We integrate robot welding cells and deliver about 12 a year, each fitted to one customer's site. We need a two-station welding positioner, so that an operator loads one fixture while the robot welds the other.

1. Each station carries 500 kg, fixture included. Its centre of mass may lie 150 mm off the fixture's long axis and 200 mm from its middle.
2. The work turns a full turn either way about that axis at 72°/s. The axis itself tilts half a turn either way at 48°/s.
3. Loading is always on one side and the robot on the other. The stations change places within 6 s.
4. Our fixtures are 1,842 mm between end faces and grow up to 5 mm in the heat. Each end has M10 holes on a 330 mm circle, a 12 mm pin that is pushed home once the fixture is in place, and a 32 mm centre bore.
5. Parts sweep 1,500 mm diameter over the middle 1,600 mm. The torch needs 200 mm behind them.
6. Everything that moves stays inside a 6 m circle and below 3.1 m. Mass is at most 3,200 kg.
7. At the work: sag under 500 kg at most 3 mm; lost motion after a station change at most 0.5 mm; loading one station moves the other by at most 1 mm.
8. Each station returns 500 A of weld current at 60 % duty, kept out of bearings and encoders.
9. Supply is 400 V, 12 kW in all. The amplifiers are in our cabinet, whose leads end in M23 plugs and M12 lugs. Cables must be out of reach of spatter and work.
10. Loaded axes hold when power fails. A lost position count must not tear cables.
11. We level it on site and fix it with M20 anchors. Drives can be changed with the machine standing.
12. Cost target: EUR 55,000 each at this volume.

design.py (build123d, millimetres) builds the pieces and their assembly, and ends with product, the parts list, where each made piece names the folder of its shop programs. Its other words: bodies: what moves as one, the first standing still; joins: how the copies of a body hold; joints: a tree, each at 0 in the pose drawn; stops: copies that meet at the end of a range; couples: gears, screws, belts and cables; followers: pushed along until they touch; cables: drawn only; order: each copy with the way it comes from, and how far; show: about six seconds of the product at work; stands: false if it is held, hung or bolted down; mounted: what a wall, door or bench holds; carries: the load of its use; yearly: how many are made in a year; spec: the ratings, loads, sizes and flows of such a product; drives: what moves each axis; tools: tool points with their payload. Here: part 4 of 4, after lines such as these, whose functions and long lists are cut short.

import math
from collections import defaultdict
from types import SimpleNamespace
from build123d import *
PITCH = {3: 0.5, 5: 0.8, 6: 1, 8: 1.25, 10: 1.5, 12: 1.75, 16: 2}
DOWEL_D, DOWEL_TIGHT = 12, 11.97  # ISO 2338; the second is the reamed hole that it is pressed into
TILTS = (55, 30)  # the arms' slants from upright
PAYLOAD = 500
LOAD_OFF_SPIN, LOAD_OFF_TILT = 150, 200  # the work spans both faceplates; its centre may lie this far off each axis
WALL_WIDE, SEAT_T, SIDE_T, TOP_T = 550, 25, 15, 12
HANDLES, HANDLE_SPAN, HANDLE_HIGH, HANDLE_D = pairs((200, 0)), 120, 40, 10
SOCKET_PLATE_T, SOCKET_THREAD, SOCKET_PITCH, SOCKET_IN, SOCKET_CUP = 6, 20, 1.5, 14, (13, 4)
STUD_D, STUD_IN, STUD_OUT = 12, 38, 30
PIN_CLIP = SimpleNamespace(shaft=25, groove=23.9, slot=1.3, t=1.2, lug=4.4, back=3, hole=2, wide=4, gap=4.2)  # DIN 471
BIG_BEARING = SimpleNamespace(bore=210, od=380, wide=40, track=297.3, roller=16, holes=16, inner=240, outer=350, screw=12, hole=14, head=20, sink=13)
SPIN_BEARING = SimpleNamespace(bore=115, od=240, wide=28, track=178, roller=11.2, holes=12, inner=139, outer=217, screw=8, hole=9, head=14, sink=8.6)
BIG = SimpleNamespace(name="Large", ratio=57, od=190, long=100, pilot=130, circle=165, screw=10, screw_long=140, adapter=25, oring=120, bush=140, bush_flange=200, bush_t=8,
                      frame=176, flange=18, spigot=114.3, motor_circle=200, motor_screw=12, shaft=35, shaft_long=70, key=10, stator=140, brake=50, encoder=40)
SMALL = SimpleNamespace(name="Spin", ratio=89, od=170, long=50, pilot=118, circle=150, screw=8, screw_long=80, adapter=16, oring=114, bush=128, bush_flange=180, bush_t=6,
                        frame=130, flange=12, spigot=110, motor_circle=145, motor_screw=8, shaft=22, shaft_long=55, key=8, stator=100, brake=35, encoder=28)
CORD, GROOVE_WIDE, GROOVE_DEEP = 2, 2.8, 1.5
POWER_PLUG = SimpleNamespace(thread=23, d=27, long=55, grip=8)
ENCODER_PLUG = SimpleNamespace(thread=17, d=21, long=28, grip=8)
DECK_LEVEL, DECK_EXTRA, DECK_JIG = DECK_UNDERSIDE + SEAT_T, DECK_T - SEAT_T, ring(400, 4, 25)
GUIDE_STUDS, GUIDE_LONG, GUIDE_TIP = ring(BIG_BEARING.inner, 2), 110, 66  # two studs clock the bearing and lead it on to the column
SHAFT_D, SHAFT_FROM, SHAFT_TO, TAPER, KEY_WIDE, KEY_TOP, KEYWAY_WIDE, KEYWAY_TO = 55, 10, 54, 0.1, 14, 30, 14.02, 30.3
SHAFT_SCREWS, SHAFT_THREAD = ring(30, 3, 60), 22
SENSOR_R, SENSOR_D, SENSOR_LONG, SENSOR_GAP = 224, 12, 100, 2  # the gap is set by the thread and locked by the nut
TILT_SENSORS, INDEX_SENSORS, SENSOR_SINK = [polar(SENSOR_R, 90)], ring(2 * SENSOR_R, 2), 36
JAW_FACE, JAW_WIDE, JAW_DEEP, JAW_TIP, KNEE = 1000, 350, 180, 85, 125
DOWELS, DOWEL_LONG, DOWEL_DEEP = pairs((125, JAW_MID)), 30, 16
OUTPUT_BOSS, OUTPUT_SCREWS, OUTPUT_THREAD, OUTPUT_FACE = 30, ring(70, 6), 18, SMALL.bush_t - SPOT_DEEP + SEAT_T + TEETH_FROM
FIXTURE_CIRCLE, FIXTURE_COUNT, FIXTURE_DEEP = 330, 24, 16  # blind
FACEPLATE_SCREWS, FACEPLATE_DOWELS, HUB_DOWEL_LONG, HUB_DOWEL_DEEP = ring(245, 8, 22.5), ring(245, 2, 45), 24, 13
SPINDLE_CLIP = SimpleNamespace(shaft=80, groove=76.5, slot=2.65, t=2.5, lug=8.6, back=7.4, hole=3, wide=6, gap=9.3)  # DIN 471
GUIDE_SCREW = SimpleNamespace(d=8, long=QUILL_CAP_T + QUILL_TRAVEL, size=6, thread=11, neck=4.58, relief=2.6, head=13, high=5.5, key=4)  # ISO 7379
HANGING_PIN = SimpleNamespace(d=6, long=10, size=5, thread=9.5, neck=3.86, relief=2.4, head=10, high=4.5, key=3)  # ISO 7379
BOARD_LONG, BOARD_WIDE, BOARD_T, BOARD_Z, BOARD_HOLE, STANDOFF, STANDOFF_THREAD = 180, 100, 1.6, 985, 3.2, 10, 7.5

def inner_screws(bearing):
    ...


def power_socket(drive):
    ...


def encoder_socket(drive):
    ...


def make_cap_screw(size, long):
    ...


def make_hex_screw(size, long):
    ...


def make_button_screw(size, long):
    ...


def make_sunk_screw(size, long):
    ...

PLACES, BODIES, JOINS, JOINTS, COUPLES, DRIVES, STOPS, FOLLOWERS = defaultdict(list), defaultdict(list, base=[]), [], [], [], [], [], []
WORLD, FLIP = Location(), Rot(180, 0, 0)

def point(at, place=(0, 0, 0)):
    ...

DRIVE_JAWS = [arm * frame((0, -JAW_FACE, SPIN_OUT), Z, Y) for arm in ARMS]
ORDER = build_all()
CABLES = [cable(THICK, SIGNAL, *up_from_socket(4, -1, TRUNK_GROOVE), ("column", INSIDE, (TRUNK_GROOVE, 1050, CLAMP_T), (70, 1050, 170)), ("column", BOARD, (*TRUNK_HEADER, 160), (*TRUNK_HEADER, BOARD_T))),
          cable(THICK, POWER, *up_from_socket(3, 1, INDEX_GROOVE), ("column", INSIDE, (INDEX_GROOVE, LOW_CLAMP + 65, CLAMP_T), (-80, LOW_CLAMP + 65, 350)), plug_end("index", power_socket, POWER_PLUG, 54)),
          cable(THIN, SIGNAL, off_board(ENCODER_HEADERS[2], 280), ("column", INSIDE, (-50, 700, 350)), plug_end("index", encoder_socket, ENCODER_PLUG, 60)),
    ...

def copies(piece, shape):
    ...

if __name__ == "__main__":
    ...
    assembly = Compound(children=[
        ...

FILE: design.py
        *copies("Screw M6x35", make_cap_screw(6, 35)),  # Screw M6x35
        *copies("Screw M8x25", make_cap_screw(8, 25)),  # Screw M8x25
        *copies("Screw M10x140", make_cap_screw(10, 140)),  # Screw M10x140
        *copies("Screw M12x25", make_hex_screw(12, 25)),  # Screw M12x25
        *copies("Screw M12x90", make_cap_screw(12, 90)),  # Screw M12x90
        *copies("Sunk screw M6x16", make_sunk_screw(6, 16)),  # Sunk screw M6x16
        *copies("Sunk screw M6x25", make_sunk_screw(6, 25)),  # Sunk screw M6x25
        *copies("Sunk screw M10x40", make_sunk_screw(10, 40)),  # Sunk screw M10x40
        *copies("Button screw M5x10", make_button_screw(5, 10)),  # Button screw M5x10
        *copies("Button screw M3x6", make_button_screw(3, 6)),  # Button screw M3x6
    ])

ORANGE, BLACK = "#ff9210 paint", "#2c2f30 paint"
S355, S235, DC01, C45, LAMINATE = "structural steel S355", "mild steel S235", "steel DC01", "steel C45", "phenolic laminate"


def made(material, finish, *names, **more):
    return {name: {"folder": name.lower().replace(" ", "_"), "material": material, "finish": finish, **more} for name in names}


def bought(name, finish, grams, threads=(), material="steel"):
    return {"bought": name, "material": material, "finish": finish, "grams": grams, **({"threads": list(threads)} if threads else {})}


def thread(male, d, pitch, at, start, end):
    return {"male": male, "d": d, "pitch": pitch, "from": point(at, (0, 0, start)), "to": point(at, (0, 0, end))}


def sensor_threads(places, start=0):
    return [thread(False, SENSOR_D, 1, Pos(*place), start, start + SEAT_T) for place in places]


def bearing_pieces(size, bearing, rating, outer_grams, inner_grams):
    name = f"bolted crossed roller bearing {bearing.bore} x {bearing.od} x {bearing.wide}, static {rating} kN, sealed and greased"
    holes = [thread(False, bearing.screw, PITCH[bearing.screw], Pos(*place), bearing.wide, 0) for place in inner_screws(bearing)]
    return {f"{size} bearing outer ring": bought(name, "ground steel", outer_grams, material="bearing steel"),
            f"{size} bearing inner ring": bought(name, "ground steel", inner_grams, holes, "bearing steel")}


def drive_pieces(drive, reducer, reducer_grams, output_threads, motor, motor_grams):
    size, (case, output, shaft), (stator, rotor, brake, encoder) = drive.name, reducer_grams, motor_grams
    return {f"{size} reducer": bought(reducer, "#4a5560 paint", case),
            f"{size} reducer output": bought(reducer, "ground steel", output, output_threads),
            f"{size} reducer input": bought(reducer, "ground steel", shaft),
            f"{size} motor stator": bought(motor, "black paint", stator, [thread(True, POWER_PLUG.thread, 1, Location(power_socket(drive)), 0, -12)]),
            f"{size} motor rotor": bought(motor, "ground steel", rotor),
            f"{size} motor brake": bought(motor, "dark grey paint", brake),
            f"{size} motor encoder": bought(motor, "#b3241c plastic", encoder, [thread(True, ENCODER_PLUG.thread, 1, Location(encoder_socket(drive)), 0, -12)], "aluminium"),
            f"{size} O-ring": {"bought": f"ORING {drive.oring}x{CORD}", "material": "rubber NBR"}}


def socket_piece(name, finish, material="brass", *studs):
    return bought(name, finish, 70, [thread(True, SOCKET_THREAD, SOCKET_PITCH, WORLD, 0, -SOCKET_IN), *studs], material)


def shoulder_screw_piece(pin, grams):
    return bought(f"shoulder screw {pin.d} x {pin.long}, M{pin.size}, ISO 7379, 12.9", "blackened steel", grams, [thread(True, pin.size, PITCH[pin.size], WORLD, -pin.relief, -pin.thread)], "alloy steel 12.9")


def circlip_piece(clip, grams):
    return {**bought(f"shaft circlip DIN 471 {clip.shaft} x {clip.t}, groove {clip.groove} x {clip.slot}", "blackened spring steel", grams, material="spring steel"), "flexible": True}


def plug_piece(name, plug, grams):
    return bought(name, "nickel", grams, [thread(False, plug.thread, 1, WORLD, -plug.grip, 0)], "brass")


product = {
    "name": "Two-station welding positioner with two C-arms",
    "yearly": 12,
    "pieces": {
        **made(S355, BLACK, "Column wall", threads=sensor_threads(TILT_SENSORS)),
        **made(S355, BLACK, "Column deck", threads=sensor_threads(INDEX_SENSORS, DECK_EXTRA)),
        **made(S355, BLACK, "Floor plate", "Pedestal", "Socket plate", "Foot", "Column front", "Column back", "Column top", "Column rib", "Gusset", "Ear", "Stop base", "Stop block", "Stop dog"),
        **made(S355, ORANGE, "Arm dog", folder="stop_dog"),
        **made(S235, BLACK, "Guard band", "Guard lid", "Guard post", "Trench floor", "Duct end"),
        **made(DC01, BLACK, "Duct", "Trench lid", "Foot cover", "Column panel", "Board panel"),
        **made(S355, "blackened steel", "Stop lever", "Clamp ring"),
        **made("rubber NBR", "black rubber", "Buffer"),
        **made(DC01, "blackened steel", "Shield"),
        **made(S235, "blackened steel", "Sensor flag"),
        **made(S355, ORANGE, "Beam side", "Beam front", "Beam back", "Beam end", "Beam rib", "Hub plate", "Beam pad", "Jaw flange", "Jaw side", "Jaw knee", "Jaw inner",
               "Jaw outer", "Jaw slope", "Nose corner", "Nose end", "Jaw rib", "Drive deck", "Idler deck"),
        **made(S235, ORANGE, "Case band", "Case lid", "Case post", "Beam conduit", "Jaw conduit"),
        **made(DC01, ORANGE, "Oval cover", "Round cover", "Hood", "Hood cheek"),
        **made(C45, "blackened steel", "Bearing seat", "Large bush", "Spin bush", "Idler hub", "Quill", "Quill cap", "Centring sleeve", "Drive faceplate", "Drive centre plate"),
        **made(C45, "steel", "Idler faceplate", "Idler centre plate"),
        **made("cast iron", "cast iron", "Idler housing"),
        **made("alloy steel 42CrMo4", "blackened steel", "Ring gear", "Spin wheel", "Pinion washer", "Stop pin"),
        **made("alloy steel 42CrMo4", "steel", "Large pinion", "Index pinion", "Spin pinion"),
        **made("aluminium 6061-T6", "aluminium", "Large adapter", "Spin adapter", "Cable tube", "Cable clamp", "Base clamp"),
        **made(LAMINATE, "#6b4423 plastic", "Insulating disc", "Insulating pad", "Collar", "Dowel bush", "Block holder"),
        **made("felt", "dark grey felt", "Guard felt", "Case felt"),
        **made("brass C360", "brass", "Contact post", "Grease nozzle"),
        **made("copper", "copper", "Earth block"),
        **made("spring steel", "steel", "Block spring"),
        **made("FR4", "green", "Junction board"),
        **made(S355, BLACK, "Long wall rib", "Short wall rib"),
        **bearing_pieces("Large", BIG_BEARING, 281, 12200, 9100),
        **bearing_pieces("Spin", SPIN_BEARING, 135, 4000, 2800),
        **{f"Idler bearing {side} ring": bought("spherical roller bearing 80 x 140 x 40, static 270 kN, sealed and greased", "ground steel", grams, material="bearing steel")
           for side, grams in (("outer", 950), ("inner", 1450))},
        **drive_pieces(BIG, "cycloidal reducer 57 to 1, 600 N m, 1 arcmin, keyed shaft 55 with a taper of 1 in 10, greased and sealed", (11500, 5500, 700),
                       [thread(False, 10, PITCH[10], Pos(*place), SHAFT_TO, SHAFT_TO - SHAFT_THREAD) for place in SHAFT_SCREWS],
                       "AC servo motor 400 V 3 kW 2000 rpm 14.3 N m, with 24 V spring brake 20 N m, thermal protector and multi-turn absolute encoder", (11000, 4500, 3000, 400)),
        **drive_pieces(SMALL, "cycloidal reducer 89 to 1, 490 N m, 1 arcmin, flange output, greased and sealed", (5000, 3000, 400),
                       [thread(False, 10, PITCH[10], Pos(*place, OUTPUT_FACE), 0, -OUTPUT_THREAD) for place in OUTPUT_SCREWS],
                       "AC servo motor 400 V 1.5 kW 2000 rpm 7.2 N m, with 24 V spring brake 15 N m, thermal protector and multi-turn absolute encoder", (4500, 1800, 1300, 300)),
        "Power plug": plug_piece("keyed motor plug M23, 6 poles, 630 V 28 A", POWER_PLUG, 110),
        "Encoder plug": plug_piece("keyed encoder plug M17, 8 poles", ENCODER_PLUG, 45),
        "Power socket": socket_piece("keyed panel socket M23, 6 poles, 630 V 28 A", "nickel"),
        "Signal socket": socket_piece("keyed panel socket M23, 19 poles", "nickel"),
        "Weld terminal": socket_piece("insulated feed-through terminal, copper stud M12, 500 A at 60 % duty", "copper", "copper",
                                      thread(True, STUD_D, PITCH[STUD_D], WORLD, -SOCKET_IN, -STUD_IN)),
        "Weld lug": bought("tubular cable lug for M12 and 50 mm2", "tin", 31, material="copper"),
        "Conduit bush": bought("push-in end bush for steel conduit 50", "black plastic", 6, material="PA6"),
        "Handle": bought("bow handle, 120 between two M5 holes", "black paint", 38, [thread(False, 5, PITCH[5], Pos(0, side * HANDLE_SPAN / 2), 0, HANDLE_D) for side in (-1, 1)], "aluminium"),
        "Hanging pin": shoulder_screw_piece(HANGING_PIN, 5.9),
        "Guide screw": shoulder_screw_piece(GUIDE_SCREW, 17),
        "Pin circlip": circlip_piece(PIN_CLIP, 1.8),
        "Spindle circlip": circlip_piece(SPINDLE_CLIP, 28),
        "Earth lug": bought("ring terminal DIN 46234 6-10, for M6 and 10 mm2", "tin", 2.5, material="copper"),
        "Sensor": bought("inductive proximity sensor M12 x 1, 10 to 30 V, PNP, 4 mm", "nickel", 45, [thread(True, SENSOR_D, 1, WORLD, 0, SENSOR_LONG)], "brass"),
        "Sensor nut": {"bought": "ISO4035 M12x1"},
        "Grease nipple": bought("cone-head lubricating nipple M6", "zinc steel", 3.1, [thread(True, 6, 1, WORLD, -5.5, 0)]),
        "Standoff": bought("brass board pillar M3 x 10", "brass", 2.2,
                           [thread(True, 3, 0.5, WORLD, -0.75, -6), thread(False, 3, 0.5, WORLD, STANDOFF, STANDOFF - 6)], "brass"),
        "Dowel": {"bought": f"ISO2338 {DOWEL_D}x{DOWEL_LONG}"},
        "Hub dowel": {"bought": f"ISO2338 {DOWEL_D}x{HUB_DOWEL_LONG}"},
        "Guide stud": {"bought": f"ROD M{BIG_BEARING.screw}x{GUIDE_LONG}"},  # class 10.9
        "Washer M12": {"bought": "ISO7089 M12"},
        "Nut M12": {"bought": "ISO4032 M12"},
        **{name: {"bought": "ISO10642 " + name.split()[-1], "finish": "blackened steel"} for name in PLACES if name.startswith("Sunk screw")},
        "Cover screw M5x10": {"bought": "ISO7380 M5x10", "finish": ORANGE},
        **{name: {"bought": "ISO7380 " + name.split()[-1]} for name in PLACES if name.startswith("Button screw")},
        # Class 12.9; all in the joints are set with threadlocker
        **{name: {"bought": "ISO4762 " + name.split()[-1], "finish": "blackened steel"} for name in PLACES if name.startswith("Screw")},
        "Screw M12x25": {"bought": "ISO4017 M12x25"},  # a spanner reaches it from the hatch, under the jaw's slope
    },
    "bodies": dict(BODIES),
    "joins": JOINS,
    # Ranges are the controller's limits about the upright arm and station A, inside the end stops; the idlers turn without end
    "joints": sorted(JOINTS, key=lambda joint: ("base", "column", "arm A", "arm B", "quill A", "quill B").index(joint["on"])),
    "stops": STOPS,
    "followers": FOLLOWERS,
    "couples": sorted(COUPLES, key=lambda couple: "unit" in couple),
    "drives": DRIVES,
    # The tool point is the centre of the work, which the idle faceplate carries too
    "tools": [{"on": f"Drive faceplate-{k + 1}", "at": point(jaw, (LOAD_OFF_SPIN, 0, JAW_FACE - LOAD_OFF_TILT)), "payload_kg": PAYLOAD} for k, jaw in enumerate(DRIVE_JAWS)],
    "cables": CABLES,
    "order": ORDER,  # the cables are laid before each clamp's upper half and before the trench lid and the duct, which the order cannot say
    "show": [{"move": {"tilt A": TILTS[0] - 90, "spin A": 180, "idler A": 180, "tilt B": TILTS[1]}, "seconds": 2},
             {"move": {"index": 180}, "seconds": 2.5},
             {"move": {"tilt B": TILTS[1] + 90, "spin B": 360, "idler B": 360, "tilt A": TILTS[0]}, "seconds": 2.5}],
    "carries": [{"on": [f"Drive faceplate-{k}", f"Idler faceplate-{k}"], "newtons": round(9.81 * PAYLOAD)} for k in (1, 2)],
    # It is anchored, and runs only inside the cell's guard: foot and arms pass the floor and the column closely
    "stands": False,
    "mounted": ["Floor plate-1"],
    "spec": {"grams": 2650000, "volts": 400, "watts": 12000, "mates": [[f"{kind} faceplate-1", f"PCD {FIXTURE_CIRCLE}"] for kind in ("Drive", "Idler")]},
}
